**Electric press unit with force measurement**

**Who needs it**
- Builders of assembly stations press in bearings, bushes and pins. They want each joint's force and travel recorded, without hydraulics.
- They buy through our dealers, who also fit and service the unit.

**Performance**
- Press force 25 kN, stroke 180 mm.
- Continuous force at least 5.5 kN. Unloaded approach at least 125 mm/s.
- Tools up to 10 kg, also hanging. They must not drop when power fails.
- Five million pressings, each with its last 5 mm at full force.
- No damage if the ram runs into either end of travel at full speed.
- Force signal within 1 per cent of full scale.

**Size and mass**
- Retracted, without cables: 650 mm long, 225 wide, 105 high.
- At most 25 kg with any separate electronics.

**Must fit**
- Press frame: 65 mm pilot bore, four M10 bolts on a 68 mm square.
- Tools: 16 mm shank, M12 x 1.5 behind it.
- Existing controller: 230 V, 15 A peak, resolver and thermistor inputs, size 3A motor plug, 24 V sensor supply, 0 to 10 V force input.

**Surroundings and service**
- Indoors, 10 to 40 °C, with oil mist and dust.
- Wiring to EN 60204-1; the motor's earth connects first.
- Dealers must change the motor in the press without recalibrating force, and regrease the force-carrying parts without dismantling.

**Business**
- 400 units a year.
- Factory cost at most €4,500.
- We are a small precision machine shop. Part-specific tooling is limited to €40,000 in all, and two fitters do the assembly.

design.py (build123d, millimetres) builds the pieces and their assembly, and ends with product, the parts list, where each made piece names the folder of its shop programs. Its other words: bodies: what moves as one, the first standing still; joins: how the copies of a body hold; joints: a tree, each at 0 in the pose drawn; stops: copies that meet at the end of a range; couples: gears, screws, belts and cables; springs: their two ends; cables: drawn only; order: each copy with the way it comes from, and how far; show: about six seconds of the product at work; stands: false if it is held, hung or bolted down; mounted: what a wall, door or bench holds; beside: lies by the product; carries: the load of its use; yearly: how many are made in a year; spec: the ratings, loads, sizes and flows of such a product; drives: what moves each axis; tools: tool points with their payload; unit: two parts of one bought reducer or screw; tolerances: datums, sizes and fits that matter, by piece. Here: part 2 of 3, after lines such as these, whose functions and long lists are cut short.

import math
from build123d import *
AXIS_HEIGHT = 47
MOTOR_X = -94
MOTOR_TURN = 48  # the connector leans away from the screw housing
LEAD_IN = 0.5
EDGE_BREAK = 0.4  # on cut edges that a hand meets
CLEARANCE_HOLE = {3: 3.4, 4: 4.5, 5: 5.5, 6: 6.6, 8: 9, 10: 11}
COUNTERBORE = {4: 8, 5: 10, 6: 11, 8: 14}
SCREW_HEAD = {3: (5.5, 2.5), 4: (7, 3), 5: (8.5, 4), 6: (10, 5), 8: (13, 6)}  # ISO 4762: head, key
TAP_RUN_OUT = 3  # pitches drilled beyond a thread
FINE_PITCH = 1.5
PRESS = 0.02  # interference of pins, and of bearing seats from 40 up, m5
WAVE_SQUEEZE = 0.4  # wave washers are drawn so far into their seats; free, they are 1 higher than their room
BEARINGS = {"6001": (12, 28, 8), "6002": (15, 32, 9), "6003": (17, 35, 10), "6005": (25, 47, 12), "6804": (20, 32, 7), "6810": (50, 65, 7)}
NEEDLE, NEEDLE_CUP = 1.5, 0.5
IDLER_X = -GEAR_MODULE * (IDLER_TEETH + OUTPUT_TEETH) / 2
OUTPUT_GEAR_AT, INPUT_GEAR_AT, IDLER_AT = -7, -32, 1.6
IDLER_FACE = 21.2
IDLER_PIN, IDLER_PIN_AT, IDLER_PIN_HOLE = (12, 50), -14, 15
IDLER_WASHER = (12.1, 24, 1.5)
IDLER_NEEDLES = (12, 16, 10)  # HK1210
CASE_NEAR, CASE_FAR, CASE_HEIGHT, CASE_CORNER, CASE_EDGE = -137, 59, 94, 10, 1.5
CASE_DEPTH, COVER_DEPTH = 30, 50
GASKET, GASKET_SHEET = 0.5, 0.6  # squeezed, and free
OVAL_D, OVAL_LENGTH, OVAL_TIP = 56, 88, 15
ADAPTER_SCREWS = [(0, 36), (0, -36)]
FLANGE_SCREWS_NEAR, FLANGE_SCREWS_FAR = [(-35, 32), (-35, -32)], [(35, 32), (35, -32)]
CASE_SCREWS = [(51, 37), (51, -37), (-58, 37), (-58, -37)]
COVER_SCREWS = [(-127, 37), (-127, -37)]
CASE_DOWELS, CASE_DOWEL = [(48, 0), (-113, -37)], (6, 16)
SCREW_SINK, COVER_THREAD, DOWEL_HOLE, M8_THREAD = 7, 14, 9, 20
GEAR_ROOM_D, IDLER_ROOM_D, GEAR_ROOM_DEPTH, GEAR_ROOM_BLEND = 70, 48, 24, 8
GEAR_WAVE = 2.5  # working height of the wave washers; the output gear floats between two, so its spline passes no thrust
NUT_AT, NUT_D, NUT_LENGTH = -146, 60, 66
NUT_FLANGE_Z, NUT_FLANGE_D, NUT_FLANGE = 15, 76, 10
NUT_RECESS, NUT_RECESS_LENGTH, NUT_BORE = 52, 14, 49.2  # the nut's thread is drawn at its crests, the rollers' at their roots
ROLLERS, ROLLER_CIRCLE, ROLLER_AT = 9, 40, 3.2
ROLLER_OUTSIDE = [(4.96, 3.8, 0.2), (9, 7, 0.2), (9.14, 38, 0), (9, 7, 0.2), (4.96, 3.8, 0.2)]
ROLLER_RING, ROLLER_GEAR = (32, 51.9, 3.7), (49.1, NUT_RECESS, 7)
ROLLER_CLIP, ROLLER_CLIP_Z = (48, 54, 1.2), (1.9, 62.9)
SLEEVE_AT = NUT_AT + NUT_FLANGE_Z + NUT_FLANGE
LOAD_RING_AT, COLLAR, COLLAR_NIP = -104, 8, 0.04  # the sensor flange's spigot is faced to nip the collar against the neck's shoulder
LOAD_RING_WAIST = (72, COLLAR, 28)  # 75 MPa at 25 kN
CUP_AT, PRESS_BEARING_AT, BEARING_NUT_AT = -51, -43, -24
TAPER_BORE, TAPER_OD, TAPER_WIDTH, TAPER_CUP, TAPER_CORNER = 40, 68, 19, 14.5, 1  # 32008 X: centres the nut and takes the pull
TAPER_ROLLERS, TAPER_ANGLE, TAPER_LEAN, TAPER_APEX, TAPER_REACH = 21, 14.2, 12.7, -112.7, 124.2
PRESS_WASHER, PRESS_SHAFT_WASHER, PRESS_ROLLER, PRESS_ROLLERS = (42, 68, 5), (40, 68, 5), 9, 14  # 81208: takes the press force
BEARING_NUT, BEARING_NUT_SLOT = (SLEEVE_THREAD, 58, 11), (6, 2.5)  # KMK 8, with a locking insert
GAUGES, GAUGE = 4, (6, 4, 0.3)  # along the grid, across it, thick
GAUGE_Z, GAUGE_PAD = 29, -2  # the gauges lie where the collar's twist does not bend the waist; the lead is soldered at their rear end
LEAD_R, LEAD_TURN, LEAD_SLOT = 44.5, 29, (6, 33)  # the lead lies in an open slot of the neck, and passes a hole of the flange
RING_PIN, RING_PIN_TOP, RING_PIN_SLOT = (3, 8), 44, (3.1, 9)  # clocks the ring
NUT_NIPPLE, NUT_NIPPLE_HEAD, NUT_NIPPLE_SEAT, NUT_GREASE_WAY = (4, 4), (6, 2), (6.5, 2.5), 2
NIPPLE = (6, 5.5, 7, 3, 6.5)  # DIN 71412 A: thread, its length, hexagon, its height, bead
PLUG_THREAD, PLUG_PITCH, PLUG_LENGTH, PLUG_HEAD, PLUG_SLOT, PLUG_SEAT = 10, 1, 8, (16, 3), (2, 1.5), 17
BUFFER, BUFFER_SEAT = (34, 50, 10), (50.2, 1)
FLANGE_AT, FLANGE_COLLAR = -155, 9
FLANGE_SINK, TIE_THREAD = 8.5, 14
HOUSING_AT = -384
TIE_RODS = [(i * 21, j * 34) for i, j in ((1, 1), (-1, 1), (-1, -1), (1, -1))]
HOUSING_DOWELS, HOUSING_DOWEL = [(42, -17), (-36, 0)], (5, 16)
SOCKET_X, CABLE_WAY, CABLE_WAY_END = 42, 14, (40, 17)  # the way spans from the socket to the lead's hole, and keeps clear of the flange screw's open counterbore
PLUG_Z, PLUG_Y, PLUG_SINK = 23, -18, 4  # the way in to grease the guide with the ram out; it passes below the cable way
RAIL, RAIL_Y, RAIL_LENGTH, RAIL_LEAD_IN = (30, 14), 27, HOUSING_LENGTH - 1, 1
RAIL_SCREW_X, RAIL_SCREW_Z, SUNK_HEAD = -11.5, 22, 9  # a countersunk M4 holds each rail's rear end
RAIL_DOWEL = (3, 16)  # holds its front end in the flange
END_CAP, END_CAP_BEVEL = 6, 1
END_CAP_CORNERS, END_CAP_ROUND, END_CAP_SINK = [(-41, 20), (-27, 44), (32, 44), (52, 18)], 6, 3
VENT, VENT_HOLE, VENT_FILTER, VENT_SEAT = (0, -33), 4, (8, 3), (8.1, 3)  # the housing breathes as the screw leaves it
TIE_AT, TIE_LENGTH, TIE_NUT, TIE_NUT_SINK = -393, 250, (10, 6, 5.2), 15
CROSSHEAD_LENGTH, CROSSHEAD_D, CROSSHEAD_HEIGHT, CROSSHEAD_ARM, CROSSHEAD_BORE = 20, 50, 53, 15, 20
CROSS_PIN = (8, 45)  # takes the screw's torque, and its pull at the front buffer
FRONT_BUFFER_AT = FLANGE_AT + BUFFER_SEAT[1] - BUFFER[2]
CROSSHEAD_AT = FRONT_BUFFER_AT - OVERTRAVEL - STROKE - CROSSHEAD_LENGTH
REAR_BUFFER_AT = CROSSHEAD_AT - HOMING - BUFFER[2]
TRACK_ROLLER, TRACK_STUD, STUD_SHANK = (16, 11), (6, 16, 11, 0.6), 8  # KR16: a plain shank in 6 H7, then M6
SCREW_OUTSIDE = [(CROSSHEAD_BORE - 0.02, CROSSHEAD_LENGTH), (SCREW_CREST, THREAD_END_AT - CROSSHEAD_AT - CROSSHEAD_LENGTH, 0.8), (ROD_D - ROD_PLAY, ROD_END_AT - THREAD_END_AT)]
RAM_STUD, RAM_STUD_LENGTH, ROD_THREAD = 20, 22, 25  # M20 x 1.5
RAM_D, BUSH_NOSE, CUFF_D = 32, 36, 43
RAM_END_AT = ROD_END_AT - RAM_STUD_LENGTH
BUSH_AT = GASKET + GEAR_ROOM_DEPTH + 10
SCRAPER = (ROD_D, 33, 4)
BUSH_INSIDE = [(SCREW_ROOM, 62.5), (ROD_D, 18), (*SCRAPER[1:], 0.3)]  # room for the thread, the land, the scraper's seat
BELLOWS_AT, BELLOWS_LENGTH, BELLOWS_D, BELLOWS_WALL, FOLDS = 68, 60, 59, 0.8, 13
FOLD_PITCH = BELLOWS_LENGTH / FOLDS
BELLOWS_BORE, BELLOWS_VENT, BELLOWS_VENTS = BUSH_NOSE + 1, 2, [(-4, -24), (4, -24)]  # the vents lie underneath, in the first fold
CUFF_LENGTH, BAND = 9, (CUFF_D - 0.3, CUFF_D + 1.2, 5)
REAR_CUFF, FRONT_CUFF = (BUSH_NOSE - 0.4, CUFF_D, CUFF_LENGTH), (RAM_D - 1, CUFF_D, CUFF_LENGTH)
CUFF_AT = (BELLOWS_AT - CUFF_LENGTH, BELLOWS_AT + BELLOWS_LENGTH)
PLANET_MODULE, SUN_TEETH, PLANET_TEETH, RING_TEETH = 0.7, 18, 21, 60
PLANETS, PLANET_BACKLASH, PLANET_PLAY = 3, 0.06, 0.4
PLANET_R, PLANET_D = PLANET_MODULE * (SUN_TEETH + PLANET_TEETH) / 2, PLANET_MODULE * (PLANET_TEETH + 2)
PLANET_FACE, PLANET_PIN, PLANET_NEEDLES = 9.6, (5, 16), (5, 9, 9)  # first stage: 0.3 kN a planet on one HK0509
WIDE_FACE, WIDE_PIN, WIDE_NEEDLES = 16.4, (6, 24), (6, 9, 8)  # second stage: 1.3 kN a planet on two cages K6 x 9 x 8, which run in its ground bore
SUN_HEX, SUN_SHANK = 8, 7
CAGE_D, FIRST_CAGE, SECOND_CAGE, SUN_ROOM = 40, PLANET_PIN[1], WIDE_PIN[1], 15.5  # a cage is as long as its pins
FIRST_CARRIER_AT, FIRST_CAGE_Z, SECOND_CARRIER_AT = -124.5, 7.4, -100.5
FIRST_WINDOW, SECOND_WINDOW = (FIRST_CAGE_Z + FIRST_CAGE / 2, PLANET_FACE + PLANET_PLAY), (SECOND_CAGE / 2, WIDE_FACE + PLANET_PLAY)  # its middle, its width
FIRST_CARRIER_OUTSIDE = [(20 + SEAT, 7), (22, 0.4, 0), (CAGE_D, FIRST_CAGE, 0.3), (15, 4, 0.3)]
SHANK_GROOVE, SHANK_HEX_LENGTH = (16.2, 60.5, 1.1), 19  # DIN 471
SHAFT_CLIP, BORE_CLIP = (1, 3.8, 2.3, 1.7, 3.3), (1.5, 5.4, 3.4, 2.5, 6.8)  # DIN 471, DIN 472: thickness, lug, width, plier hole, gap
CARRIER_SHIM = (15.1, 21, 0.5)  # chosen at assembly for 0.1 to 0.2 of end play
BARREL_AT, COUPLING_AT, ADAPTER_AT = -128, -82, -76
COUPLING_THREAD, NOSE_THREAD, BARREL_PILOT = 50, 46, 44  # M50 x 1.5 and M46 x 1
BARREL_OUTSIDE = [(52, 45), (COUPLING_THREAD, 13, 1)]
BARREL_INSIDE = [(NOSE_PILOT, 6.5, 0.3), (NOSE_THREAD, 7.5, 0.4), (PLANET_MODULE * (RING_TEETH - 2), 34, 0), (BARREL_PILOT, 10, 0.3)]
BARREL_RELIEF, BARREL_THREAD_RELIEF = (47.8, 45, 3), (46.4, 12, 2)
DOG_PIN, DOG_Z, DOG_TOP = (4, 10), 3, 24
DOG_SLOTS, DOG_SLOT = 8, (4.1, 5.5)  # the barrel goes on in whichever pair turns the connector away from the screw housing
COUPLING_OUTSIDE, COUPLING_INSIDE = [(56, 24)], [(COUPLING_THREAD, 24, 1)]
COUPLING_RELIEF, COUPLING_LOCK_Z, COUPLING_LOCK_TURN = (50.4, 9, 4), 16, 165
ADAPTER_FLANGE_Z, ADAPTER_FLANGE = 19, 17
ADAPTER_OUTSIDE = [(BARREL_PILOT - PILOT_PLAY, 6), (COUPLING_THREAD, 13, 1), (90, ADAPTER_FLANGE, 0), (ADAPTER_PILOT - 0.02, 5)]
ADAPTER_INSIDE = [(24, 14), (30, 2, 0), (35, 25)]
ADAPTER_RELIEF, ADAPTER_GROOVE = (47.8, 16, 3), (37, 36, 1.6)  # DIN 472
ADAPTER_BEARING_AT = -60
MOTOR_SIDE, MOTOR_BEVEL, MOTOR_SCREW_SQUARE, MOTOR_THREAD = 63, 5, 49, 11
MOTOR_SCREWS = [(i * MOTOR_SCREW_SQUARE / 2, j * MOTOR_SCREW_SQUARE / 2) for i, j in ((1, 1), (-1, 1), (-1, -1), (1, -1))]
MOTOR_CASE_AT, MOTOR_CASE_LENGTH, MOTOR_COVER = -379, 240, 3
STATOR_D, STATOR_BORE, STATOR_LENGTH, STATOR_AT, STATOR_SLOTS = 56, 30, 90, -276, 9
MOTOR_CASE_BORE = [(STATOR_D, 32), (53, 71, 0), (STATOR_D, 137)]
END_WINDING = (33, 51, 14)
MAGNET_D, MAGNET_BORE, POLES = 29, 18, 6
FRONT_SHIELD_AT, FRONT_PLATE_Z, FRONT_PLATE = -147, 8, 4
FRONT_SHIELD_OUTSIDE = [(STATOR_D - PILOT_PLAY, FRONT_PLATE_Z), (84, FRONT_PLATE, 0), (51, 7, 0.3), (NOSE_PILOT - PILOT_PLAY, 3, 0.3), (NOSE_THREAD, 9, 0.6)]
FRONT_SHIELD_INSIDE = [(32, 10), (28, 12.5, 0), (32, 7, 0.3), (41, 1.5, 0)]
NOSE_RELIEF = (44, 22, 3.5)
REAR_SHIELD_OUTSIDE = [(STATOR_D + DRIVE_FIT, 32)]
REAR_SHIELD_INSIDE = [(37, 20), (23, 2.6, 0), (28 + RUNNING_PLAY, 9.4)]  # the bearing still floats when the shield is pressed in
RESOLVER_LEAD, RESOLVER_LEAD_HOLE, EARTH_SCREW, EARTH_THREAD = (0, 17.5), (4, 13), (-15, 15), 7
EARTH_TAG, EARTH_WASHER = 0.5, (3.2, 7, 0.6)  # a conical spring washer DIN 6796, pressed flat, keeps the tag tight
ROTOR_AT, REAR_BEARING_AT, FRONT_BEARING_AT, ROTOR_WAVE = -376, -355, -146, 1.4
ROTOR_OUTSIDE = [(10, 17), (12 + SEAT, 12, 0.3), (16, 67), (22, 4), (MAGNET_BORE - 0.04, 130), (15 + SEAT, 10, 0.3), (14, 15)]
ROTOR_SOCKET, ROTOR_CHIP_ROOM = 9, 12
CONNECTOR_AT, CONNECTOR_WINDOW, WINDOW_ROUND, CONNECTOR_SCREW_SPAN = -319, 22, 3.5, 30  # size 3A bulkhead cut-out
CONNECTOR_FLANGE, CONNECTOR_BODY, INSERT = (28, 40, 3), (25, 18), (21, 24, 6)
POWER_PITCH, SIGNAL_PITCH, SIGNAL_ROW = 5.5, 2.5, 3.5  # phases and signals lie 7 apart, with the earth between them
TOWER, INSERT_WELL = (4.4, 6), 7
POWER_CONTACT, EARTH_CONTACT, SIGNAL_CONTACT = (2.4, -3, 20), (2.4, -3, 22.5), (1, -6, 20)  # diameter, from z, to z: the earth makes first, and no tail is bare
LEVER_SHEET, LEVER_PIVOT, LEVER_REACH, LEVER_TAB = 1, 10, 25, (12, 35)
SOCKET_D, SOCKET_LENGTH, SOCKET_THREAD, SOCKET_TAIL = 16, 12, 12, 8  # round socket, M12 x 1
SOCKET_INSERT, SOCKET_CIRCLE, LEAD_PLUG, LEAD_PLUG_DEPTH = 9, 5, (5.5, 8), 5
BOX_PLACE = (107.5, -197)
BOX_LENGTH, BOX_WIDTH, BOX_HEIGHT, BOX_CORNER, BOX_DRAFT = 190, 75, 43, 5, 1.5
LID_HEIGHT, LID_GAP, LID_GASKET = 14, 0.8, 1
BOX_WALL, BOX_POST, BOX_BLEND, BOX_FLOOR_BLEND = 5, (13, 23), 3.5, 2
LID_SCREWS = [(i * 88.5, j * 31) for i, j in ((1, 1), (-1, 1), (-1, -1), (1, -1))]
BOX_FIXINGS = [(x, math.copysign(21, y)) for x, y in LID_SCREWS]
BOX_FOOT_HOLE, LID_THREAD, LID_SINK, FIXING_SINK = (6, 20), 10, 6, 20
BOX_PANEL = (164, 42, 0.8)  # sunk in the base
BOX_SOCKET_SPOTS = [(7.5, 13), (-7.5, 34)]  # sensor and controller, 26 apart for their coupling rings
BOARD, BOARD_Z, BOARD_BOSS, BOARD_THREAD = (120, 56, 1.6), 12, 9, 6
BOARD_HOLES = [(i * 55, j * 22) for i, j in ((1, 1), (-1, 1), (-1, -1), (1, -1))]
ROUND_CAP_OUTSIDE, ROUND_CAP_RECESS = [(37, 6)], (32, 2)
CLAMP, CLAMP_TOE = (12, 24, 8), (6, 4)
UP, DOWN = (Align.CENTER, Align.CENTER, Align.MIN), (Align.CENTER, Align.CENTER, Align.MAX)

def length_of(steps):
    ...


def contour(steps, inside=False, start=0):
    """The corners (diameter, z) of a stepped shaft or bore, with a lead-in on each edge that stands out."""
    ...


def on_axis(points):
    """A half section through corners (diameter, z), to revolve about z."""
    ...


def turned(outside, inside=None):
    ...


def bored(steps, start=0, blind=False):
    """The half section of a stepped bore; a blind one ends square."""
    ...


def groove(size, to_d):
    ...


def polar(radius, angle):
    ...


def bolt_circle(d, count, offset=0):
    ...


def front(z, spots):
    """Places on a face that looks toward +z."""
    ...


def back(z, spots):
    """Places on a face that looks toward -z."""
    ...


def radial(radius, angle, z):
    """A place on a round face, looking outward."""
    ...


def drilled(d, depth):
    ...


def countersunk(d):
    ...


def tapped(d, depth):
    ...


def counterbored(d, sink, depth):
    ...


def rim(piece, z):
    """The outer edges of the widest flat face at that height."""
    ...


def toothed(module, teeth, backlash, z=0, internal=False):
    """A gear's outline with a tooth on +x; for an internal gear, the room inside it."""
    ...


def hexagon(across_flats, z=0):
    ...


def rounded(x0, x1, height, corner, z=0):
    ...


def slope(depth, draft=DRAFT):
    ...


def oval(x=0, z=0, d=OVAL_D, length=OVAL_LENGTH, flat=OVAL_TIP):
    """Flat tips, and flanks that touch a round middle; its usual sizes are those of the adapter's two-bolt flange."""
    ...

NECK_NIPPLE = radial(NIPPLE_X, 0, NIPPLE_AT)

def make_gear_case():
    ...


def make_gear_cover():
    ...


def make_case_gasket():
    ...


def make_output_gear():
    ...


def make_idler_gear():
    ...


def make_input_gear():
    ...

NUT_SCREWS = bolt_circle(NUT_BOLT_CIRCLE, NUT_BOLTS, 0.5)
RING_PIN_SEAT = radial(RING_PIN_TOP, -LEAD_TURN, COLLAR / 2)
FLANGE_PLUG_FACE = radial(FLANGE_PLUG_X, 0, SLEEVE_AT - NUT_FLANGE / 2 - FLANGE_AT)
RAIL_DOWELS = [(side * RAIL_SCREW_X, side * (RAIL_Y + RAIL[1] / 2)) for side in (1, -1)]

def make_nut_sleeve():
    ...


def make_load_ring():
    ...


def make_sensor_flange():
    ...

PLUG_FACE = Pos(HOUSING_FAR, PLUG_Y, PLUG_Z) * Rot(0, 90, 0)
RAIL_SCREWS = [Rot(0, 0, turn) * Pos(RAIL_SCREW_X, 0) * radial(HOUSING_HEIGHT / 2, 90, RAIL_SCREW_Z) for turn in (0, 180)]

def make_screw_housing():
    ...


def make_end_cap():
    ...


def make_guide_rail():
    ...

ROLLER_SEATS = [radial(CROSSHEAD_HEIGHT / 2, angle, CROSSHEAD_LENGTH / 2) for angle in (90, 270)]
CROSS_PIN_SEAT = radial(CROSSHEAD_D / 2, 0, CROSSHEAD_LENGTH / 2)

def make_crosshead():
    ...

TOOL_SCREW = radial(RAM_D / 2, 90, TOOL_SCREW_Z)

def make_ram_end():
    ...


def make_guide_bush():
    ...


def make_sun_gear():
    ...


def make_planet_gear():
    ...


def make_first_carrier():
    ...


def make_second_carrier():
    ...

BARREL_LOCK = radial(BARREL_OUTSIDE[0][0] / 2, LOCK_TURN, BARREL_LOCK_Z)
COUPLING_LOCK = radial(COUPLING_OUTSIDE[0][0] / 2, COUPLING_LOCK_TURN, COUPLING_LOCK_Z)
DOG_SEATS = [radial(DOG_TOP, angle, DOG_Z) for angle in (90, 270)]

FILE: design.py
def make_gearbox_barrel():
    with BuildPart() as barrel:
        revolve(turned(BARREL_OUTSIDE, BARREL_INSIDE), Axis.Z)
        revolve(groove(BARREL_RELIEF, OVAL_D), Axis.Z, mode=Mode.SUBTRACT)
        revolve(groove(BARREL_THREAD_RELIEF, 0), Axis.Z, mode=Mode.SUBTRACT)
        extrude(toothed(PLANET_MODULE, RING_TEETH, PLANET_BACKLASH, internal=True), length_of(BARREL_OUTSIDE), (0, 0, 1), mode=Mode.SUBTRACT)
        with Locations((0, 0, length_of(BARREL_OUTSIDE))):
            with PolarLocations(BARREL_PILOT / 2, DOG_SLOTS):
                Box(COUPLING_THREAD / 4, *DOG_SLOT, align=DOWN, mode=Mode.SUBTRACT)
        with Locations(BARREL_LOCK):
            drilled(3, 5)
    return barrel.part


def make_coupling_ring():
    """Knurled; left-hand thread on the barrel, right-hand on the adapter."""
    with BuildPart() as ring:
        revolve(turned(COUPLING_OUTSIDE, COUPLING_INSIDE), Axis.Z)
        revolve(groove(COUPLING_RELIEF, 0), Axis.Z, mode=Mode.SUBTRACT)
        with Locations(COUPLING_LOCK):
            drilled(3, 5)
    return ring.part


def make_adapter():
    with BuildPart() as adapter:
        revolve(turned(ADAPTER_OUTSIDE, ADAPTER_INSIDE), Axis.Z)
        revolve(groove(ADAPTER_RELIEF, OVAL_D), Axis.Z, mode=Mode.SUBTRACT)
        revolve(groove(ADAPTER_GROOVE, 0), Axis.Z, mode=Mode.SUBTRACT)
        extrude(oval(), length_of(ADAPTER_OUTSIDE), mode=Mode.INTERSECT)
        chamfer(rim(adapter, ADAPTER_FLANGE_Z) + rim(adapter, ADAPTER_FLANGE_Z + ADAPTER_FLANGE), EDGE_BREAK)
        with Locations(*ADAPTER_SCREWS):
            Hole(CLEARANCE_HOLE[8] / 2)
        with Locations(*DOG_SEATS):
            drilled(DOG_PIN[0] - PRESS, DOG_TOP)
    return adapter.part


# Motor


def motor_outline():
    with BuildSketch() as outline:
        Rectangle(MOTOR_SIDE, MOTOR_SIDE)
        chamfer(outline.vertices(), MOTOR_BEVEL)
    return outline.sketch


CONNECTOR_FACE = Location(Plane((0, MOTOR_SIDE / 2, CONNECTOR_AT - MOTOR_CASE_AT), (-1, 0, 0), (0, 1, 0)))  # its y points to the motor's nose
CONNECTOR_SCREWS = [(0, CONNECTOR_SCREW_SPAN / 2), (0, -CONNECTOR_SCREW_SPAN / 2)]


def make_motor_case():
    with BuildPart() as case:
        extrude(motor_outline(), MOTOR_CASE_LENGTH)
        revolve(bored(MOTOR_CASE_BORE), Axis.Z, mode=Mode.SUBTRACT)
        with Locations(*back(0, MOTOR_SCREWS), *front(MOTOR_CASE_LENGTH, MOTOR_SCREWS)):
            tapped(4, MOTOR_THREAD)
        with BuildSketch(Plane(CONNECTOR_FACE)):
            RectangleRounded(CONNECTOR_WINDOW, CONNECTOR_WINDOW, WINDOW_ROUND)
            with Locations(*CONNECTOR_SCREWS):
                Circle(3 / 2)
        extrude(amount=-10, mode=Mode.SUBTRACT)
    return case.part


def make_front_shield():
    with BuildPart() as shield:
        revolve(turned(FRONT_SHIELD_OUTSIDE, FRONT_SHIELD_INSIDE), Axis.Z)
        revolve(groove(NOSE_RELIEF, STATOR_D), Axis.Z, mode=Mode.SUBTRACT)
        extrude(motor_outline(), length_of(FRONT_SHIELD_OUTSIDE), mode=Mode.INTERSECT)
        chamfer(rim(shield, FRONT_PLATE_Z + FRONT_PLATE), EDGE_BREAK)
        with Locations(*MOTOR_SCREWS):
            Hole(CLEARANCE_HOLE[4] / 2)
    return shield.part


def make_rear_shield():
    with BuildPart() as shield:
        revolve(turned(REAR_SHIELD_OUTSIDE, REAR_SHIELD_INSIDE), Axis.Z)
        with Locations(*front(length_of(REAR_SHIELD_OUTSIDE), [RESOLVER_LEAD])):
            drilled(*RESOLVER_LEAD_HOLE)
        with Locations(*front(length_of(REAR_SHIELD_OUTSIDE), [EARTH_SCREW])):
            tapped(3, EARTH_THREAD)
    return shield.part


def make_motor_cover():
    with BuildPart() as cover:
        extrude(motor_outline(), MOTOR_COVER)
        with Locations(*MOTOR_SCREWS):
            Hole(CLEARANCE_HOLE[4] / 2)
    return cover.part


def make_rotor_shaft():
    with BuildPart() as shaft:
        revolve(turned(ROTOR_OUTSIDE), Axis.Z)
        with Locations((0, 0, length_of(ROTOR_OUTSIDE))):
            drilled(SUN_HEX, ROTOR_CHIP_ROOM)
        extrude(hexagon(SUN_HEX, length_of(ROTOR_OUTSIDE)), -ROTOR_SOCKET, mode=Mode.SUBTRACT)
    return shaft.part


# Amplifier box


def box_outline(z=0):
    return rounded(-BOX_LENGTH / 2, BOX_LENGTH / 2, BOX_WIDTH, BOX_CORNER, z)


def box_room(z=0):
    with BuildSketch(Plane.XY.offset(z)) as room:
        Rectangle(BOX_LENGTH - 2 * BOX_WALL, BOX_WIDTH - 2 * BOX_POST[1])
        Rectangle(BOX_LENGTH - 2 * BOX_POST[0], BOX_WIDTH - 2 * BOX_WALL)
        fillet(room.vertices(), BOX_BLEND)
    return room.sketch


def box_body(height):
    with BuildPart() as body:
        extrude(box_outline(height), -height, taper=BOX_DRAFT)
        fillet(body.edges().group_by(Axis.Z)[0], CASE_EDGE)
    return body.part


def box_hollow(height):
    """Open at z = height; it leaves a post in each corner."""
    with BuildPart() as hollow:
        extrude(box_room(height), BOX_WALL - height, taper=BOX_DRAFT)
        fillet(hollow.edges().group_by(Axis.Z)[0], BOX_FLOOR_BLEND)
    return hollow.part


def box_panel():
    long, wide, deep = BOX_PANEL
    with BuildPart() as panel:
        extrude(rounded(-long / 2, long / 2, wide, BOX_CORNER), deep, taper=45)
    return panel.part


def board_bosses(height):
    with BuildPart() as bosses:
        with Locations((0, 0, BOX_WALL)):
            Box(BOX_LENGTH - 2 * BOX_POST[0], BOX_WIDTH - 2 * BOX_WALL, 1, align=DOWN)
        with Locations(*front(BOX_WALL, BOARD_HOLES)):
            Cone(BOARD_BOSS / 2 + slope(height, 3), BOARD_BOSS / 2, height, align=UP)
        fillet(bosses.edges().filter_by(GeomType.CIRCLE).group_by(Axis.Z)[0], BOX_FLOOR_BLEND)
    return bosses.part


BOX_SOCKETS = [Pos(BOX_LENGTH / 2 - slope(BOX_HEIGHT - z, BOX_DRAFT), y, z) * Rot(0, 90 + BOX_DRAFT, 0) for y, z in BOX_SOCKET_SPOTS]


def make_amplifier_box():
    with BuildPart() as box:
        add(box_body(BOX_HEIGHT))
        chamfer(rim(box, BOX_HEIGHT), EDGE_BREAK)
        add(box_hollow(BOX_HEIGHT), mode=Mode.SUBTRACT)
        add(box_panel(), mode=Mode.SUBTRACT)
        add(board_bosses(BOARD_Z - BOX_WALL))
        with Locations(*front(BOX_HEIGHT, LID_SCREWS)):
            tapped(4, LID_THREAD)
        with Locations(*back(0, LID_SCREWS)):
            drilled(*BOX_FOOT_HOLE)
            countersunk(BOX_FOOT_HOLE[0] + 2 * EDGE_BREAK)
        with Locations(*front(BOX_HEIGHT, BOX_FIXINGS)):
            counterbored(4, FIXING_SINK, BOX_HEIGHT)
        with Locations(*back(0, BOX_FIXINGS)):
            countersunk(CLEARANCE_HOLE[4] + 2 * EDGE_BREAK)
        with Locations(*front(BOARD_Z, BOARD_HOLES)):
            tapped(3, BOARD_THREAD)
        with Locations(*BOX_SOCKETS):
            drilled(SOCKET_THREAD, 2 * BOX_WALL)
    return box.part


def make_box_lid():
    with BuildPart() as lid:
        add(box_body(LID_HEIGHT))
        chamfer(rim(lid, LID_HEIGHT), EDGE_BREAK)
        add(box_hollow(LID_HEIGHT), mode=Mode.SUBTRACT)
        with Locations(*back(0, LID_SCREWS)):
            counterbored(4, LID_SINK, LID_HEIGHT)
            countersunk(COUNTERBORE[4] + 2 * EDGE_BREAK)
    return lid.part


def make_lid_gasket():
    with BuildPart() as gasket:
        extrude(rounded(LEAD_IN - BOX_LENGTH / 2, BOX_LENGTH / 2 - LEAD_IN, BOX_WIDTH - 2 * LEAD_IN, BOX_CORNER), LID_GASKET)
        extrude(box_room(), LID_GASKET, mode=Mode.SUBTRACT)
        with Locations(*LID_SCREWS):
            Hole(CLEARANCE_HOLE[4] / 2)
    return gasket.part


def make_amplifier_board():
    with BuildPart() as board:
        Box(*BOARD, align=UP)
        with Locations(*BOARD_HOLES):
            Hole(3.2 / 2)
    return board.part


# Loose pieces


def make_round_cap():
    with BuildPart() as cap:
        revolve(turned(ROUND_CAP_OUTSIDE), Axis.Z)
        with Locations((0, 0, length_of(ROUND_CAP_OUTSIDE))):
            drilled(*ROUND_CAP_RECESS)
    return cap.part


def make_clamp():
    with BuildPart() as clamp:
        Box(*CLAMP, align=UP)
        with Locations((0, CLAMP[1] / 2, CLAMP[2])):
            Box(CLAMP[0], *CLAMP_TOE, align=(Align.CENTER, Align.MAX, Align.MAX), mode=Mode.SUBTRACT)
        Hole(CLEARANCE_HOLE[5] / 2)
    return clamp.part


# Bought parts


def make_ring(bore, outside, width, edge=0):
    """Shims, washers, bands and other plain rings."""
    with BuildPart() as ring:
        revolve(turned([(outside, width, edge)], [(bore, width, edge)]), Axis.Z)
    return ring.part


def make_cap_screw(d, length):
    head, key = SCREW_HEAD[d]
    with BuildPart() as screw:
        Cylinder(head / 2, d, align=UP)
        Cylinder(d / 2, length, align=DOWN)
        chamfer(screw.edges().group_by(Axis.Z)[0] + screw.edges().group_by(Axis.Z)[-1], d / 10)
        extrude(hexagon(key, d), -0.55 * d, mode=Mode.SUBTRACT)
    return screw.part


def make_sunk_screw(d, length):
    with BuildPart() as screw:
        revolve(on_axis([(0, 0), (SUNK_HEAD, 0), (d, (d - SUNK_HEAD) / 2), (d, d / 10 - length), (0.8 * d, -length), (0, -length)]), Axis.Z)
        extrude(hexagon(2.5), -0.4 * d, mode=Mode.SUBTRACT)
    return screw.part


def make_set_screw(d, length):
    with BuildPart() as screw:
        Cylinder(d / 2, length, align=DOWN)
        chamfer(screw.edges().group_by(Axis.Z)[0], 0.12 * d)
        extrude(hexagon(d / 2), -0.39 * length, mode=Mode.SUBTRACT)
    return screw.part


def make_pin(d, length):
    with BuildPart() as pin:
        revolve(turned([(d, length, min(d / 10, LEAD_IN))]), Axis.Z)
    return pin.part


def make_rod(d, length):
    with BuildPart() as rod:
        revolve(Pos(0, 0, -length) * turned([(d, length)]), Axis.Z)
    return rod.part


def make_nut(across_flats, d, height):
    with BuildPart() as nut:
        extrude(hexagon(across_flats), height)
        revolve(turned([(1.16 * across_flats, height, across_flats / 16)], [(d, height, 0)]), Axis.Z, mode=Mode.INTERSECT)
    return nut.part


def make_screw_plug():
    with BuildPart() as plug:
        revolve(Pos(0, 0, -PLUG_LENGTH) * turned([(PLUG_THREAD, PLUG_LENGTH, 0.7), PLUG_HEAD]), Axis.Z)
        revolve(groove((PLUG_THREAD - 1.6 * PLUG_PITCH, -1.5 * PLUG_PITCH, 1.5 * PLUG_PITCH), PLUG_SEAT), Axis.Z, mode=Mode.SUBTRACT)
        with Locations((0, 0, PLUG_HEAD[1])):
            Box(PLUG_SEAT, *PLUG_SLOT, align=DOWN, mode=Mode.SUBTRACT)
    return plug.part


def make_grease_nipple():
    d, deep, across_flats, body, bead = NIPPLE
    head = [(0, 0), (6, 0), (4.9, 1.4), (4.9, 2.8), (bead, 3.8), (bead, 4.9), (3.2, 7.5), (0, 7.5)]
    with BuildPart() as nipple:
        Cylinder(d / 2, deep, align=DOWN)
        chamfer(nipple.edges().group_by(Axis.Z)[0], d / 10)
        extrude(hexagon(across_flats).rotate(Axis.Z, 30), body)
        revolve(Pos(0, 0, body) * on_axis(head), Axis.Z)
        with Locations((0, 0, body + head[-1][1])):
            Cylinder(1, 1, mode=Mode.SUBTRACT)
            with Locations((0, 0, -0.9)):
                Sphere(0.9)  # the ball that closes it
        with Locations((0, 0, body)):
            drilled(2.5, deep + body)
    return nipple.part


def make_nut_nipple():
    """DIN 3405, with a funnel for a pointed nozzle; it is driven in."""
    (d, length), (head, height) = NUT_NIPPLE, NUT_NIPPLE_HEAD
    with BuildPart() as nipple:
        revolve(Pos(0, 0, -length) * turned([(d + 2 * PRESS, length, 0.3), (head, height, 0.2)]), Axis.Z)
        drilled(NUT_GREASE_WAY, length)
        with Locations((0, 0, height)):
            countersunk(0.6 * head)
    return nipple.part


def make_vent_filter():
    with BuildPart() as disc:
        Cylinder(VENT_FILTER[0] / 2, VENT_FILTER[1], align=UP)
    return disc.part


def make_shaft_circlip():
    thickness, lug, width, hole, gap = SHAFT_CLIP
    inner, across = SHANK_GROOVE[0] / 2, gap / 2 + hole
    with BuildPart() as clip:
        with BuildSketch() as flat:
            with Locations((0, 0.2 * width)):
                Circle(inner + 0.8 * width)
            with Locations((-across, -0.6 * inner), (across, -0.6 * inner)):
                Rectangle(2 * hole, inner + lug, align=(Align.CENTER, Align.MAX))
            Circle(inner + lug, mode=Mode.INTERSECT)
            Circle(inner, mode=Mode.SUBTRACT)
            Rectangle(gap, inner + 2 * lug, align=(Align.CENTER, Align.MAX), mode=Mode.SUBTRACT)
            fillet(flat.vertices(), 0.15 * width)
            with Locations(*((side * across, -math.sqrt((inner + lug - hole) ** 2 - across**2)) for side in (-1, 1))):
                Circle(hole / 2, mode=Mode.SUBTRACT)
        extrude(amount=thickness)
    return clip.part


def make_bore_circlip():
    thickness, lug, width, hole, gap = BORE_CLIP
    outer = ADAPTER_GROOVE[0] / 2
    reach, across = outer - lug + hole, gap / 2 + hole
    turn = math.asin(across / reach)
    with BuildPart() as clip:
        with BuildSketch() as flat:
            Circle(outer + width)
            with Locations((0, -0.2 * width)):
                Circle(outer - 0.8 * width, mode=Mode.SUBTRACT)
            with Locations(Rot(0, 0, math.degrees(turn)) * Pos(-gap / 4, -outer)):
                Rectangle(2 * hole + gap / 2, 2 * lug)
            mirror(about=Plane.YZ)
            Circle(outer, mode=Mode.INTERSECT)
            Rectangle(gap, 2 * outer, align=(Align.CENTER, Align.MAX), mode=Mode.SUBTRACT)
            fillet(flat.vertices(), 0.2 * width)
            with Locations(*((side * across, -reach * math.cos(turn)) for side in (-1, 1))):
                Circle(hole / 2, mode=Mode.SUBTRACT)
        extrude(amount=thickness)
    return clip.part


def make_wave_washer(bore, outside, thickness, height):
    rise = (height + WAVE_SQUEEZE - thickness) / 2
    rims = [Edge.make_spline([(*polar(d / 2, a), (height - thickness) / 2 + rise * math.cos(math.radians(3 * a))) for a in range(0, 360, 10)], periodic=True) for d in (bore, outside)]
    with BuildPart() as washer:
        extrude(Face.make_surface_from_curves(*rims), thickness, (0, 0, 1))
    return washer.part


def races(size):
    """Bore, outside, width, and what follows from them: pitch radius, ball and the wall of a ring."""
    bore, outside, width = BEARINGS[size]
    return bore, outside, width, (bore + outside) / 4, 0.28 * (outside - bore), 0.16 * (outside - bore)


def make_inner_ring(size):
    bore, outside, width, pitch, ball, wall = races(size)
    with BuildPart() as ring:
        add(make_ring(bore, bore + 2 * wall, width, 0.3))
        with Locations((0, 0, width / 2)):
            Torus(pitch, ball / 2 + 0.05, mode=Mode.SUBTRACT)
    return ring.part


def make_outer_ring(size):
    """With its shields and the track of its balls."""
    bore, outside, width, pitch, ball, wall = races(size)
    with BuildPart() as ring:
        add(make_ring(bore + 2 * wall + 0.5, outside, width, 0.3))
        for z in (0, width - 0.3):
            revolve(groove((outside - 2 * wall, z, 0.3), 0), Axis.Z, mode=Mode.SUBTRACT)
        with Locations((0, 0, width / 2)):
            Torus(pitch, ball / 2)
    return ring.part


def make_needle_cup(bore, outside, width):
    with BuildPart() as cup:
        Cylinder(outside / 2, width)
        fillet(cup.edges().filter_by(GeomType.CIRCLE), 0.8 * NEEDLE_CUP)
        Cylinder(outside / 2 - NEEDLE_CUP, width - 2 * NEEDLE_CUP, mode=Mode.SUBTRACT)
        Cylinder(bore / 2 + 0.2 * NEEDLE, width, mode=Mode.SUBTRACT)
    return cup.part


def make_needles(bore, width, count, cup=NEEDLE_CUP):
    middle, room = (bore + NEEDLE) / 2, width - 2 * cup
    with BuildPart() as needles:
        Cylinder(middle + 0.25 * NEEDLE, room - 0.2)
        Cylinder(middle - 0.2 * NEEDLE, room, mode=Mode.SUBTRACT)
        with PolarLocations(middle, count):
            Cylinder(NEEDLE / 2 - 0.01, room - 0.4 * NEEDLE - 0.6)
    return needles.part


def make_taper_cup():
    raceway = [(2 * (z - TAPER_APEX) * math.tan(math.radians(TAPER_ANGLE)) + 0.08, z) for z in (TAPER_CUP, 0)]
    with BuildPart() as cup:
        revolve(on_axis(contour([(TAPER_OD, TAPER_CUP)]) + raceway), Axis.Z)
    return cup.part


def make_taper_cone():
    half, low, high = math.radians(TAPER_ANGLE - TAPER_LEAN), 2.5, 15
    d_low, d_high = (2 * (z - TAPER_APEX) * math.tan(math.radians(TAPER_LEAN) - half) + 0.4 for z in (low, high))
    with BuildPart() as cone:
        revolve(on_axis([(d_low + 1.5, 0), (d_low + 1.5, low), (d_low, low), (d_high, high), (d_high + 4, high), (d_high + 4, TAPER_WIDTH), *contour([(TAPER_BORE, TAPER_WIDTH, TAPER_CORNER)], True)[::-1]]), Axis.Z)
        with Locations(*(Rot(0, 0, 360 * k / TAPER_ROLLERS) * Pos(0, 0, TAPER_APEX) * Rot(0, TAPER_LEAN, 0) * Pos(0, 0, TAPER_REACH) for k in range(TAPER_ROLLERS))):
            Cone((TAPER_REACH - 5) * math.tan(half), (TAPER_REACH + 5) * math.tan(half), 10)
    return cone.part

def make_press_rollers():
    """The rollers in their cage, and the shaft washer that they run on."""
    bore, outside, thick = PRESS_SHAFT_WASHER
    with BuildPart() as rollers:
        with Locations((0, 0, PRESS_ROLLER)):
            add(make_ring(bore, outside, thick))
        revolve(groove((bore + 1, PRESS_ROLLER / 4, PRESS_ROLLER / 2), outside - 1), Axis.Z)
        with Locations((0, 0, PRESS_ROLLER / 2 + 0.02)):
            with PolarLocations((bore + outside) / 4, PRESS_ROLLERS):
                Cylinder(PRESS_ROLLER / 2, PRESS_ROLLER, rotation=(0, 90, 0))
    return rollers.part


def make_bearing_nut():
    wide, deep = BEARING_NUT_SLOT
    with BuildPart() as nut:
        add(make_ring(*BEARING_NUT, 0.8))
        with PolarLocations(BEARING_NUT[1] / 2, 4):
            Box(2 * deep, wide, BEARING_NUT[2], align=UP, mode=Mode.SUBTRACT)
    return nut.part


NUT_NIPPLE_FACE = radial(NUT_FLANGE_D / 2, 0, NUT_FLANGE_Z + NUT_FLANGE / 2)


def make_roller_screw():
    with BuildPart() as screw:
        revolve(turned(SCREW_OUTSIDE), Axis.Z)
        with Locations(CROSS_PIN_SEAT):
            drilled(CROSS_PIN[0], CROSSHEAD_D)
        with Locations((0, 0, length_of(SCREW_OUTSIDE))):
            drilled(RAM_STUD, ROD_THREAD)
            countersunk(RAM_STUD + 2 * LEAD_IN)
            drilled(RAM_STUD - FINE_PITCH, ROD_THREAD + TAP_RUN_OUT * FINE_PITCH)
    return screw.part


def make_roller_nut():
    outside = [(NUT_D - 0.02, NUT_FLANGE_Z), (NUT_FLANGE_D, NUT_FLANGE), (NUT_D - 0.02, NUT_LENGTH - NUT_FLANGE_Z - NUT_FLANGE)]
    inside = [(NUT_RECESS, NUT_RECESS_LENGTH), (NUT_BORE, NUT_LENGTH - 2 * NUT_RECESS_LENGTH, 0), (NUT_RECESS, NUT_RECESS_LENGTH)]
    with BuildPart() as nut:
        revolve(turned(outside, inside), Axis.Z)
        for z in ROLLER_CLIP_Z:
            revolve(groove((ROLLER_CLIP[1], z, ROLLER_CLIP[2]), 0), Axis.Z, mode=Mode.SUBTRACT)
        with Locations(*NUT_SCREWS):
            Hole(CLEARANCE_HOLE[4] / 2)
        with Locations(NUT_NIPPLE_FACE):
            drilled(*NUT_NIPPLE_SEAT)
            drilled(NUT_NIPPLE[0], NUT_NIPPLE_SEAT[1] + NUT_NIPPLE[1] + 1)
            drilled(NUT_GREASE_WAY, NUT_FLANGE_D / 2)
    return nut.part


def make_roller():
    with BuildPart() as roller:
        revolve(turned(ROLLER_OUTSIDE), Axis.Z)
    return roller.part


def make_roller_carrier():
    with BuildPart() as ring:
        add(make_ring(*ROLLER_RING))
        with PolarLocations(ROLLER_CIRCLE / 2, ROLLERS):
            Hole(5 / 2)
    return ring.part


def make_track_stud():
    thread, length, collar, rim = TRACK_STUD
    with BuildPart() as stud:
        revolve(Pos(0, 0, -length) * turned([(thread, length), (collar, rim + 1, 0), (8, TRACK_ROLLER[1] - 2, 0), (collar, 1, 0)]), Axis.Z)
        extrude(hexagon(4, rim + TRACK_ROLLER[1]), -3, mode=Mode.SUBTRACT)
    return stud.part


def make_track_roller():
    d, width = TRACK_ROLLER
    with BuildPart() as roller:
        revolve(Pos(0, 0, TRACK_STUD[3]) * turned([(d, width, 0.3)], [(11.2, 1.05, 0), (8.04, width - 2.1, 0), (11.2, 1.05, 0)]), Axis.Z)
    return roller.part


def make_scraper():
    bore, outside, width = SCRAPER
    with BuildPart() as scraper:
        revolve(on_axis([(bore + 1, 0), (outside + 0.1, 0), (outside + 0.1, width), (outside - 2, width), (bore + 0.8, width + 1.5), (bore - 0.3, width + 1.5), (bore + 1, width - 1)]), Axis.Z)
    return scraper.part


def make_bellows():
    """The folds between the two cuffs."""
    root, crest, gap = BELLOWS_BORE / 2, BELLOWS_D / 2, FOLD_PITCH / 2 - BELLOWS_WALL
    folds = [(k + 0.5) * FOLD_PITCH for k in range(FOLDS)]
    with BuildPart() as bellows:
        with BuildSketch(Plane.XZ):
            with Locations((root, 0)):
                Rectangle(CUFF_D / 2 - root, BELLOWS_LENGTH, align=(Align.MIN, Align.MIN))
            with Locations(*((crest, z) for z in folds)):
                SlotOverall(crest - root - 0.2, gap + 2 * BELLOWS_WALL, align=(Align.MAX, Align.CENTER))
            with Locations(*((crest - BELLOWS_WALL, z) for z in folds)):
                SlotOverall(crest / 2, gap, align=(Align.MAX, Align.CENTER), mode=Mode.SUBTRACT)
            with Locations(*((root + BELLOWS_WALL, z + FOLD_PITCH / 2) for z in folds[:-1])):
                SlotOverall(crest / 2, gap, align=(Align.MIN, Align.CENTER), mode=Mode.SUBTRACT)
        revolve(axis=Axis.Z)
        with Locations(*back(0, BELLOWS_VENTS)):
            drilled(BELLOWS_VENT, FOLD_PITCH / 2)
    return bellows.part


def make_gauge(long, wide):
    """On the load ring's waist: `long` along the ram, `wide` round it."""
    angle = math.degrees(wide / (LOAD_RING_WAIST[0] / 2))
    with BuildPart() as gauge:
        revolve(Rot(0, 0, -angle / 2) * groove((LOAD_RING_WAIST[0], -long / 2, long), LOAD_RING_WAIST[0] + 2 * GAUGE[2]), Axis.Z, angle)
    return gauge.part


def make_stator():
    with BuildPart() as stator:
        add(make_ring(STATOR_BORE, STATOR_D - 0.06, STATOR_LENGTH, 0.3))
        with PolarLocations(STATOR_BORE / 2, STATOR_SLOTS):
            Box(3, 1.5, STATOR_LENGTH, align=UP, mode=Mode.SUBTRACT)
    return stator.part


def make_end_winding():
    with BuildPart() as winding:
        add(make_ring(*END_WINDING))
        fillet(winding.edges().group_by(Axis.Z)[-1], 2)
        with Locations((0, 0, 2)):
            with PolarLocations(END_WINDING[0] / 2, STATOR_SLOTS):
                Box(END_WINDING[0], 0.8, END_WINDING[2], align=UP, mode=Mode.SUBTRACT)
    return winding.part


def make_magnets():
    with BuildPart() as magnets:
        add(make_ring(MAGNET_BORE, MAGNET_D, STATOR_LENGTH, 0.4))
        with PolarLocations(MAGNET_D / 2, POLES):
            Box(5, 0.8, STATOR_LENGTH, align=UP, mode=Mode.SUBTRACT)
    return magnets.part


PHASE_SPOTS, EARTH_SPOT = [(k * POWER_PITCH, POWER_PITCH) for k in (-1, 0, 1)], (0, 0)
SIGNAL_SPOTS = [(i * SIGNAL_PITCH, -SIGNAL_ROW - j * SIGNAL_PITCH) for j in range(2) for i in (-2, -1, 1, 2)]


def make_connector_housing():
    wide, long, thick = CONNECTOR_FLANGE
    side, height = CONNECTOR_BODY
    with BuildPart() as housing:
        with BuildSketch() as flange:
            Polygon((wide / 2, -side / 2), (wide / 2, side / 2), (4, long / 2), (-4, long / 2), (-wide / 2, side / 2), (-wide / 2, -side / 2), (-4, -long / 2), (4, -long / 2), align=None)
            fillet(flange.vertices(), 4)
        extrude(amount=thick)
        extrude(rounded(-side / 2, side / 2, side - 1, 4), height)
        with Locations((0, 0, LEVER_PIVOT)):
            Cylinder(2, side + 6, rotation=(0, 90, 0))
        extrude(rounded(-INSERT[0] / 2, INSERT[0] / 2, INSERT[0], 3.5), height, mode=Mode.SUBTRACT)
        with Locations(*CONNECTOR_SCREWS):
            Hole(CLEARANCE_HOLE[3] / 2)
    return housing.part


def make_connector_seal():
    side, height = CONNECTOR_BODY
    with BuildPart() as seal:
        extrude(rounded(-side / 2, side / 2, side - 1, 4, height), 2)
        extrude(rounded(-INSERT[0] / 2, INSERT[0] / 2, INSERT[0], 3.5, height), 2, mode=Mode.SUBTRACT)
    return seal.part


def make_connector_insert():
    side, top, below = INSERT
    with BuildPart() as insert:
        extrude(rounded(-side / 2, side / 2, side, 3.5, -below), top + below)
        extrude(rounded(2 - side / 2, side / 2 - 2, side - 4, 1.5, top), -INSERT_WELL, mode=Mode.SUBTRACT)
        with Locations((0, side / 2 - 2, top)):  # coding rib
            Box(5, 2.4, INSERT_WELL, align=DOWN)
        with Locations(*front(top - INSERT_WELL, [*PHASE_SPOTS, EARTH_SPOT])):
            Cylinder(TOWER[0] / 2, TOWER[1], align=UP)
            Hole(POWER_CONTACT[0] / 2)
        with Locations(*SIGNAL_SPOTS):
            Hole(SIGNAL_CONTACT[0] / 2)
    return insert.part


def make_contact(d, tail, top):
    with BuildPart() as contact:
        with Locations((0, 0, top)):
            Cylinder(d / 2, top - tail, align=DOWN)
            if d > SIGNAL_CONTACT[0]:
                drilled(d / 2, 8)
    return contact.part


def make_connector_lever():
    half, top = CONNECTOR_BODY[0] / 2 + 0.5, CONNECTOR_BODY[1]
    tab, tip = LEVER_TAB
    with BuildPart() as lever:
        with BuildSketch(Plane.YZ.offset(-half - LEVER_SHEET)) as cheek:
            Polygon((5, LEVER_PIVOT - 4), (5, LEVER_PIVOT + 5), (-12, top), (-LEVER_REACH, top), (-LEVER_REACH, top - 6), (-10, LEVER_PIVOT - 4), align=None)
            fillet(cheek.vertices().group_by(Axis.X)[-1], 3)
            with Locations((0, LEVER_PIVOT)):
                Circle(2, mode=Mode.SUBTRACT)
        extrude(amount=2 * (half + LEVER_SHEET))
        with Locations((0, 0, top - LEVER_SHEET)):
            Box(2 * half, 2 * tip, top, align=DOWN, mode=Mode.SUBTRACT)
        Box(2 * half, CONNECTOR_SCREW_SPAN + 7, 2 * top, align=UP, mode=Mode.SUBTRACT)
        with BuildSketch(Plane.XY.offset(top)):
            with Locations((0, -tip)):
                SlotOverall(tip - CONNECTOR_SCREW_SPAN / 2 - 4, tab, rotation=90, align=(Align.MIN, Align.CENTER))
        extrude(amount=-LEVER_SHEET)
    return lever.part


def make_socket_shell():
    with BuildPart() as shell:
        revolve(Pos(0, 0, -SOCKET_TAIL) * turned([(SOCKET_THREAD, SOCKET_TAIL), (SOCKET_D, SOCKET_LENGTH)], [(SOCKET_INSERT, SOCKET_TAIL + 2, 0), (13, SOCKET_LENGTH - 2)]), Axis.Z)
    return shell.part


def make_lead_plug():
    """Keyed by a flat; it sits in the back of the sensor socket's insert."""
    d, length = LEAD_PLUG
    with BuildPart() as plug:
        with BuildSketch(Plane.XY.offset(LEAD_PLUG_DEPTH - SOCKET_TAIL)):
            Circle(d / 2)
            with Locations((0, d / 2)):
                Rectangle(d, 1.4, mode=Mode.SUBTRACT)
        extrude(amount=-length)
    return plug.part


def make_socket_insert():
    """For the sensor cable: five sockets."""
    with BuildPart() as insert:
        with Locations((0, 0, -SOCKET_TAIL)):
            Cylinder(SOCKET_INSERT / 2, SOCKET_TAIL + SOCKET_LENGTH - 2, align=UP)
        with Locations(*front(SOCKET_LENGTH - 2, [(0, 0), *bolt_circle(SOCKET_CIRCLE, 4, 0.5)])):
            drilled(1.2, 7)
        with Locations((0, SOCKET_INSERT / 2, SOCKET_LENGTH - 2)):  # coding keyway
            Box(1.4, 1.6, 6, align=DOWN, mode=Mode.SUBTRACT)
        add(make_lead_plug(), mode=Mode.SUBTRACT)
    return insert.part


def make_supply_insert():
    """For the controller's cable: four pins, so that its live end has sockets and fits nowhere else."""
    with BuildPart() as insert:
        with Locations((0, 0, -SOCKET_TAIL)):
            Cylinder(SOCKET_INSERT / 2, SOCKET_TAIL + 2, align=UP)
        with Locations(*front(2, bolt_circle(SOCKET_CIRCLE, 4, 0.5))):
            Cylinder(1 / 2, 7, align=UP)
        with Locations((SOCKET_INSERT / 2 - 1, 0, 2)):  # coding key
            Box(1.2, 1.4, 8, align=UP)
    return insert.part


def make_header(size, plug):
    with BuildPart() as header:
        Box(*size, align=UP)
        add(make_header_plug(plug), mode=Mode.SUBTRACT)
    return header.part


def make_header_plug(size):
    with BuildPart() as plug:
        with Locations((0, 0, 2)):
            Box(*size, align=UP)
    return plug.part


def make_earth_tag():
    with BuildPart() as tag:
        with BuildSketch():
            Circle(3.2)
            Rectangle(9, 3, align=(Align.MIN, Align.CENTER))
            Circle(1.6, mode=Mode.SUBTRACT)
        extrude(amount=EARTH_TAG)
    return tag.part


# Places

ON_RAM = Pos(0, 0, AXIS_HEIGHT) * Plane.YZ.location
ON_BOX = Pos(*BOX_PLACE, BOX_WIDTH / 2) * Plane.YZ.location
FLIP = Rot(180, 0, 0)
PLANET_ANGLES = [360 * k / PLANETS for k in range(PLANETS)]
FIRST_PLANETS_AT, SECOND_PLANETS_AT = FIRST_CARRIER_AT + FIRST_WINDOW[0], SECOND_CARRIER_AT + SECOND_WINDOW[0]  # their middles


def ram(z, turn=0):
    return ON_RAM * Pos(0, 0, z) * Rot(0, 0, turn)


def idler(z):
    return ON_RAM * Pos(IDLER_X, 0, z)


def drive(z, turn=0):
    return ON_RAM * Pos(MOTOR_X, 0, z) * Rot(0, 0, turn)


def motor(z):
    return drive(z, MOTOR_TURN)


def planets(z):
    """On the pins of a carrier, in mesh with the ring."""
    return [drive(z, angle) * Pos(PLANET_R, 0) * Rot(0, 0, -angle * RING_TEETH / PLANET_TEETH) for angle in PLANET_ANGLES]


def gauge_place(number):
    return ram(LOAD_RING_AT + GAUGE_Z, LEAD_TURN + 360 * number / GAUGES)


ON_CONNECTOR = motor(MOTOR_CASE_AT) * CONNECTOR_FACE
ON_BOARD = ON_BOX * Pos(0, 0, BOARD_Z + BOARD[2])
ON_LID = ON_BOX * Pos(0, 0, BOX_HEIGHT + LID_GAP + LID_HEIGHT)
ON_EARTH = motor(MOTOR_CASE_AT + length_of(REAR_SHIELD_OUTSIDE)) * Pos(*EARTH_SCREW) * Rot(0, 0, 45)
SOCKET_PLACES = [ram(HOUSING_AT - END_CAP) * Pos(SOCKET_X, 0) * FLIP, *(ON_BOX * place for place in BOX_SOCKETS)]
COVER_SEAT_AT = GASKET + GEAR_ROOM_DEPTH
WIDE_NEEDLE_PLACES = [place * Pos(0, 0, side * (WIDE_NEEDLES[2] / 2 + 0.1)) for place in planets(SECOND_PLANETS_AT) for side in (-1, 1)]
RAIL_PLACES = [ram(HOUSING_AT + LEAD_IN, turn) * Pos(0, RAIL_Y + RAIL[1] / 2) for turn in (0, 180)]
IDLER_NEEDLES_AT = [IDLER_AT + IDLER_FACE / 2 + side * (IDLER_NEEDLES[2] / 2 + 0.2) for side in (-1, 1)]
BALL_BEARINGS = {
    "6810": [ram(OUTPUT_GEAR_AT), ram(COVER_SEAT_AT)],
    "6005": [drive(-BEARINGS["6005"][2]), drive(COVER_SEAT_AT)],
    "6003": [drive(ADAPTER_BEARING_AT + k * BEARINGS["6003"][2]) for k in range(2)],
    "6804": [drive(FIRST_CARRIER_AT)],
    "6002": [drive(FRONT_BEARING_AT)],
    "6001": [drive(REAR_BEARING_AT)],
}


def copies(places, piece):
    return [place * piece for place in places]


def within(frame, places):
    return [frame * place for place in places]


if __name__ == "__main__":
    assembly = Compound(children=[
        ram(0) * make_gear_case(),  # Gear case-1
        ram((GASKET - GASKET_SHEET) / 2) * make_case_gasket(),  # Case gasket-1
        ram(GASKET) * make_gear_cover(),  # Gear cover-1
        *copies(within(ON_RAM, back(SCREW_SINK - CASE_DEPTH, CASE_SCREWS)), make_cap_screw(6, 35)),  # Case screw
        *copies(within(ON_RAM, front(GASKET + COVER_DEPTH - SCREW_SINK, COVER_SCREWS)), make_cap_screw(6, 55)),  # Cover screw
        *copies(within(ON_RAM, front(-CASE_DOWEL[1] / 2, CASE_DOWELS)), make_pin(*CASE_DOWEL)),  # Case dowel
        ram(OUTPUT_GEAR_AT) * make_output_gear(),  # Output gear-1
        *copies(BALL_BEARINGS["6810"], make_inner_ring("6810")),  # Output bearing inner
        *copies(BALL_BEARINGS["6810"], make_outer_ring("6810")),  # Output bearing outer
        *copies([ram(OUTPUT_GEAR_AT - GEAR_WAVE), ram(COVER_SEAT_AT + BEARINGS["6810"][2])], make_wave_washer(58, 64.6, 0.6, GEAR_WAVE)),  # Output wave washer
        idler(IDLER_AT) * make_idler_gear(),  # Idler gear-1
        idler(IDLER_PIN_AT) * make_pin(*IDLER_PIN),  # Idler pin-1
        *copies([idler(z) for z in IDLER_NEEDLES_AT], make_needle_cup(*IDLER_NEEDLES)),  # Idler needle cup
        *copies([idler(z) for z in IDLER_NEEDLES_AT], make_needles(*IDLER_NEEDLES[::2], 22)),  # Idler needles
        *copies([idler(0), idler(COVER_SEAT_AT - IDLER_WASHER[2])], make_ring(*IDLER_WASHER)),  # Idler washer
        drive(INPUT_GEAR_AT) * make_input_gear(),  # Input gear-1
        *copies(BALL_BEARINGS["6005"], make_inner_ring("6005")),  # Input bearing inner
        *copies(BALL_BEARINGS["6005"], make_outer_ring("6005")),  # Input bearing outer
        drive(COVER_SEAT_AT + BEARINGS["6005"][2]) * make_wave_washer(39.2, 46.6, 0.6, GEAR_WAVE),  # Input wave washer-1
        ram(SLEEVE_AT) * make_nut_sleeve(),  # Nut sleeve-1
        *copies(within(ON_RAM, back(NUT_AT + NUT_FLANGE_Z, NUT_SCREWS)), make_cap_screw(4, 20)),  # Sleeve screw
        ram(NUT_AT) * make_roller_nut(),  # Roller nut-1
        *copies([ram(NUT_AT + NUT_RECESS_LENGTH - ROLLER_GEAR[2]), ram(NUT_AT + NUT_LENGTH - NUT_RECESS_LENGTH)], make_ring(*ROLLER_GEAR)),  # Roller ring gear
        *copies(within(ON_RAM, front(NUT_AT + ROLLER_AT, bolt_circle(ROLLER_CIRCLE, ROLLERS))), make_roller()),  # Roller
        *copies([ram(NUT_AT + ROLLER_AT), ram(NUT_AT + NUT_LENGTH - ROLLER_AT - ROLLER_RING[2])], make_roller_carrier()),  # Roller carrier
        *copies([ram(NUT_AT + z) for z in ROLLER_CLIP_Z], make_ring(*ROLLER_CLIP)),  # Roller clip
        ram(NUT_AT) * NUT_NIPPLE_FACE * Pos(0, 0, -NUT_NIPPLE_SEAT[1]) * make_nut_nipple(),  # Nut nipple-1
        ram(CUP_AT) * FLIP * make_taper_cup(),  # Thrust bearing cup-1
        ram(CUP_AT) * FLIP * make_taper_cone(),  # Thrust bearing cone-1
        ram(PRESS_BEARING_AT) * make_ring(*PRESS_WASHER, LEAD_IN),  # Press bearing washer-1
        ram(PRESS_BEARING_AT + PRESS_WASHER[2]) * make_press_rollers(),  # Press bearing rollers-1
        ram(BEARING_NUT_AT) * make_bearing_nut(),  # Bearing nut-1
        ram(LOAD_RING_AT) * make_load_ring(),  # Load ring-1
        ram(LOAD_RING_AT) * RING_PIN_SEAT * FLIP * make_pin(*RING_PIN),  # Ring pin-1
        *copies([gauge_place(0), gauge_place(2)], make_gauge(GAUGE[0], GAUGE[1])),  # Strain gauge
        *copies([gauge_place(1), gauge_place(3)], make_gauge(GAUGE[1], GAUGE[0])),  # Cross gauge
        ON_RAM * NECK_NIPPLE * make_grease_nipple(),  # Grease nipple-1
        ram(FLANGE_AT) * make_sensor_flange(),  # Sensor flange-1
        *copies(within(ON_RAM, back(FLANGE_AT, FLANGE_SCREWS_NEAR)), make_cap_screw(8, 65)),  # Flange screw
        *copies(within(ON_RAM, back(FLANGE_AT + FLANGE_SINK, FLANGE_SCREWS_FAR)), make_cap_screw(8, 55)),  # Sunk flange screw
        *copies(within(ON_RAM, front(FLANGE_AT - HOUSING_DOWEL[1] / 2, HOUSING_DOWELS)), make_pin(*HOUSING_DOWEL)),  # Housing dowel
        ram(HOUSING_AT) * make_screw_housing(),  # Screw housing-1
        *copies(RAIL_PLACES, make_guide_rail()),  # Guide rail
        *copies(within(ON_RAM, front(FLANGE_AT - RAIL_DOWEL[1] / 2, RAIL_DOWELS)), make_pin(*RAIL_DOWEL)),  # Rail dowel
        *copies(within(ram(HOUSING_AT), RAIL_SCREWS), make_sunk_screw(4, 12)),  # Rail screw
        *copies([ram(HOUSING_AT) * PLUG_FACE * Pos(0, 0, -PLUG_SINK), ram(FLANGE_AT) * FLANGE_PLUG_FACE], make_screw_plug()),  # Grease plug
        ram(HOUSING_AT - END_CAP) * make_end_cap(),  # End cap-1
        ram(HOUSING_AT - END_CAP) * Pos(*VENT) * make_vent_filter(),  # Vent filter-1
        *copies(within(ON_RAM, front(TIE_AT + TIE_LENGTH, TIE_RODS)), make_rod(6, TIE_LENGTH)),  # Tie rod
        *copies(within(ON_RAM, back(HOUSING_AT - END_CAP + END_CAP_SINK, TIE_RODS)), make_nut(*TIE_NUT)),  # Tie nut
        *copies([ram(REAR_BUFFER_AT), ram(FRONT_BUFFER_AT)], make_ring(*BUFFER, LEAD_IN)),  # Buffer
        ram(CROSSHEAD_AT) * make_roller_screw(),  # Roller screw-1
        ram(CROSSHEAD_AT) * make_crosshead(),  # Crosshead-1
        ram(CROSSHEAD_AT) * CROSS_PIN_SEAT * Pos(0, 0, -(CROSSHEAD_D + CROSS_PIN[1]) / 2) * make_pin(*CROSS_PIN),  # Cross pin-1
        *copies(within(ram(CROSSHEAD_AT), ROLLER_SEATS), make_track_stud()),  # Track stud
        *copies(within(ram(CROSSHEAD_AT), ROLLER_SEATS), make_track_roller()),  # Track roller
        ram(BUSH_AT) * make_guide_bush(),  # Guide bush-1
        ram(BUSH_AT + length_of(BUSH_INSIDE[:2])) * make_scraper(),  # Scraper-1
        ram(RAM_END_AT) * make_ram_end(),  # Ram end-1
        ram(RAM_END_AT) * TOOL_SCREW * make_cap_screw(5, 10),  # Tool screw-1
        ram(BELLOWS_AT) * make_bellows(),  # Bellows-1
        ram(CUFF_AT[0]) * make_ring(*REAR_CUFF),  # Rear cuff-1
        ram(CUFF_AT[1]) * make_ring(*FRONT_CUFF),  # Front cuff-1
        *copies([ram(z + (CUFF_LENGTH - BAND[2]) / 2) for z in CUFF_AT], make_ring(*BAND)),  # Bellows ring
        drive(ADAPTER_AT) * make_adapter(),  # Adapter-1
        *copies(within(drive(ADAPTER_AT), back(ADAPTER_FLANGE_Z, ADAPTER_SCREWS)), make_cap_screw(8, 35)),  # Adapter screw
        *copies([drive(ADAPTER_AT) * seat * FLIP for seat in DOG_SEATS], make_pin(*DOG_PIN)),  # Dog pin
        *copies(BALL_BEARINGS["6003"], make_inner_ring("6003")),  # Shank bearing inner
        *copies(BALL_BEARINGS["6003"], make_outer_ring("6003")),  # Shank bearing outer
        drive(ADAPTER_AT + ADAPTER_GROOVE[1]) * make_bore_circlip(),  # Bore circlip-1
        drive(SECOND_CARRIER_AT + SHANK_GROOVE[1]) * make_shaft_circlip(),  # Shaft circlip-1
        drive(COUPLING_AT) * make_coupling_ring(),  # Coupling ring-1
        drive(BARREL_AT) * make_gearbox_barrel(),  # Gearbox barrel-1
        drive(COUPLING_AT) * COUPLING_LOCK * make_set_screw(3, 3),  # Lock screw-1
        drive(BARREL_AT) * BARREL_LOCK * make_set_screw(3, 4),  # Motor lock screw-1
        drive(SECOND_CARRIER_AT) * make_second_carrier(),  # Second carrier-1
        drive(FIRST_CARRIER_AT) * make_first_carrier(),  # First carrier-1
        drive(FIRST_CARRIER_AT + FIRST_CAGE_Z + FIRST_CAGE) * make_ring(*CARRIER_SHIM),  # Carrier shim-1
        *copies([drive(ROTOR_AT + length_of(ROTOR_OUTSIDE) - SUN_SHANK), drive(FIRST_CARRIER_AT + length_of(FIRST_CARRIER_OUTSIDE) - SUN_SHANK)], make_sun_gear()),  # Sun gear
        *copies(planets(FIRST_PLANETS_AT - PLANET_FACE / 2), make_planet_gear()),  # Planet gear
        *copies(planets(FIRST_PLANETS_AT), make_needle_cup(*PLANET_NEEDLES)),  # Planet needle cup
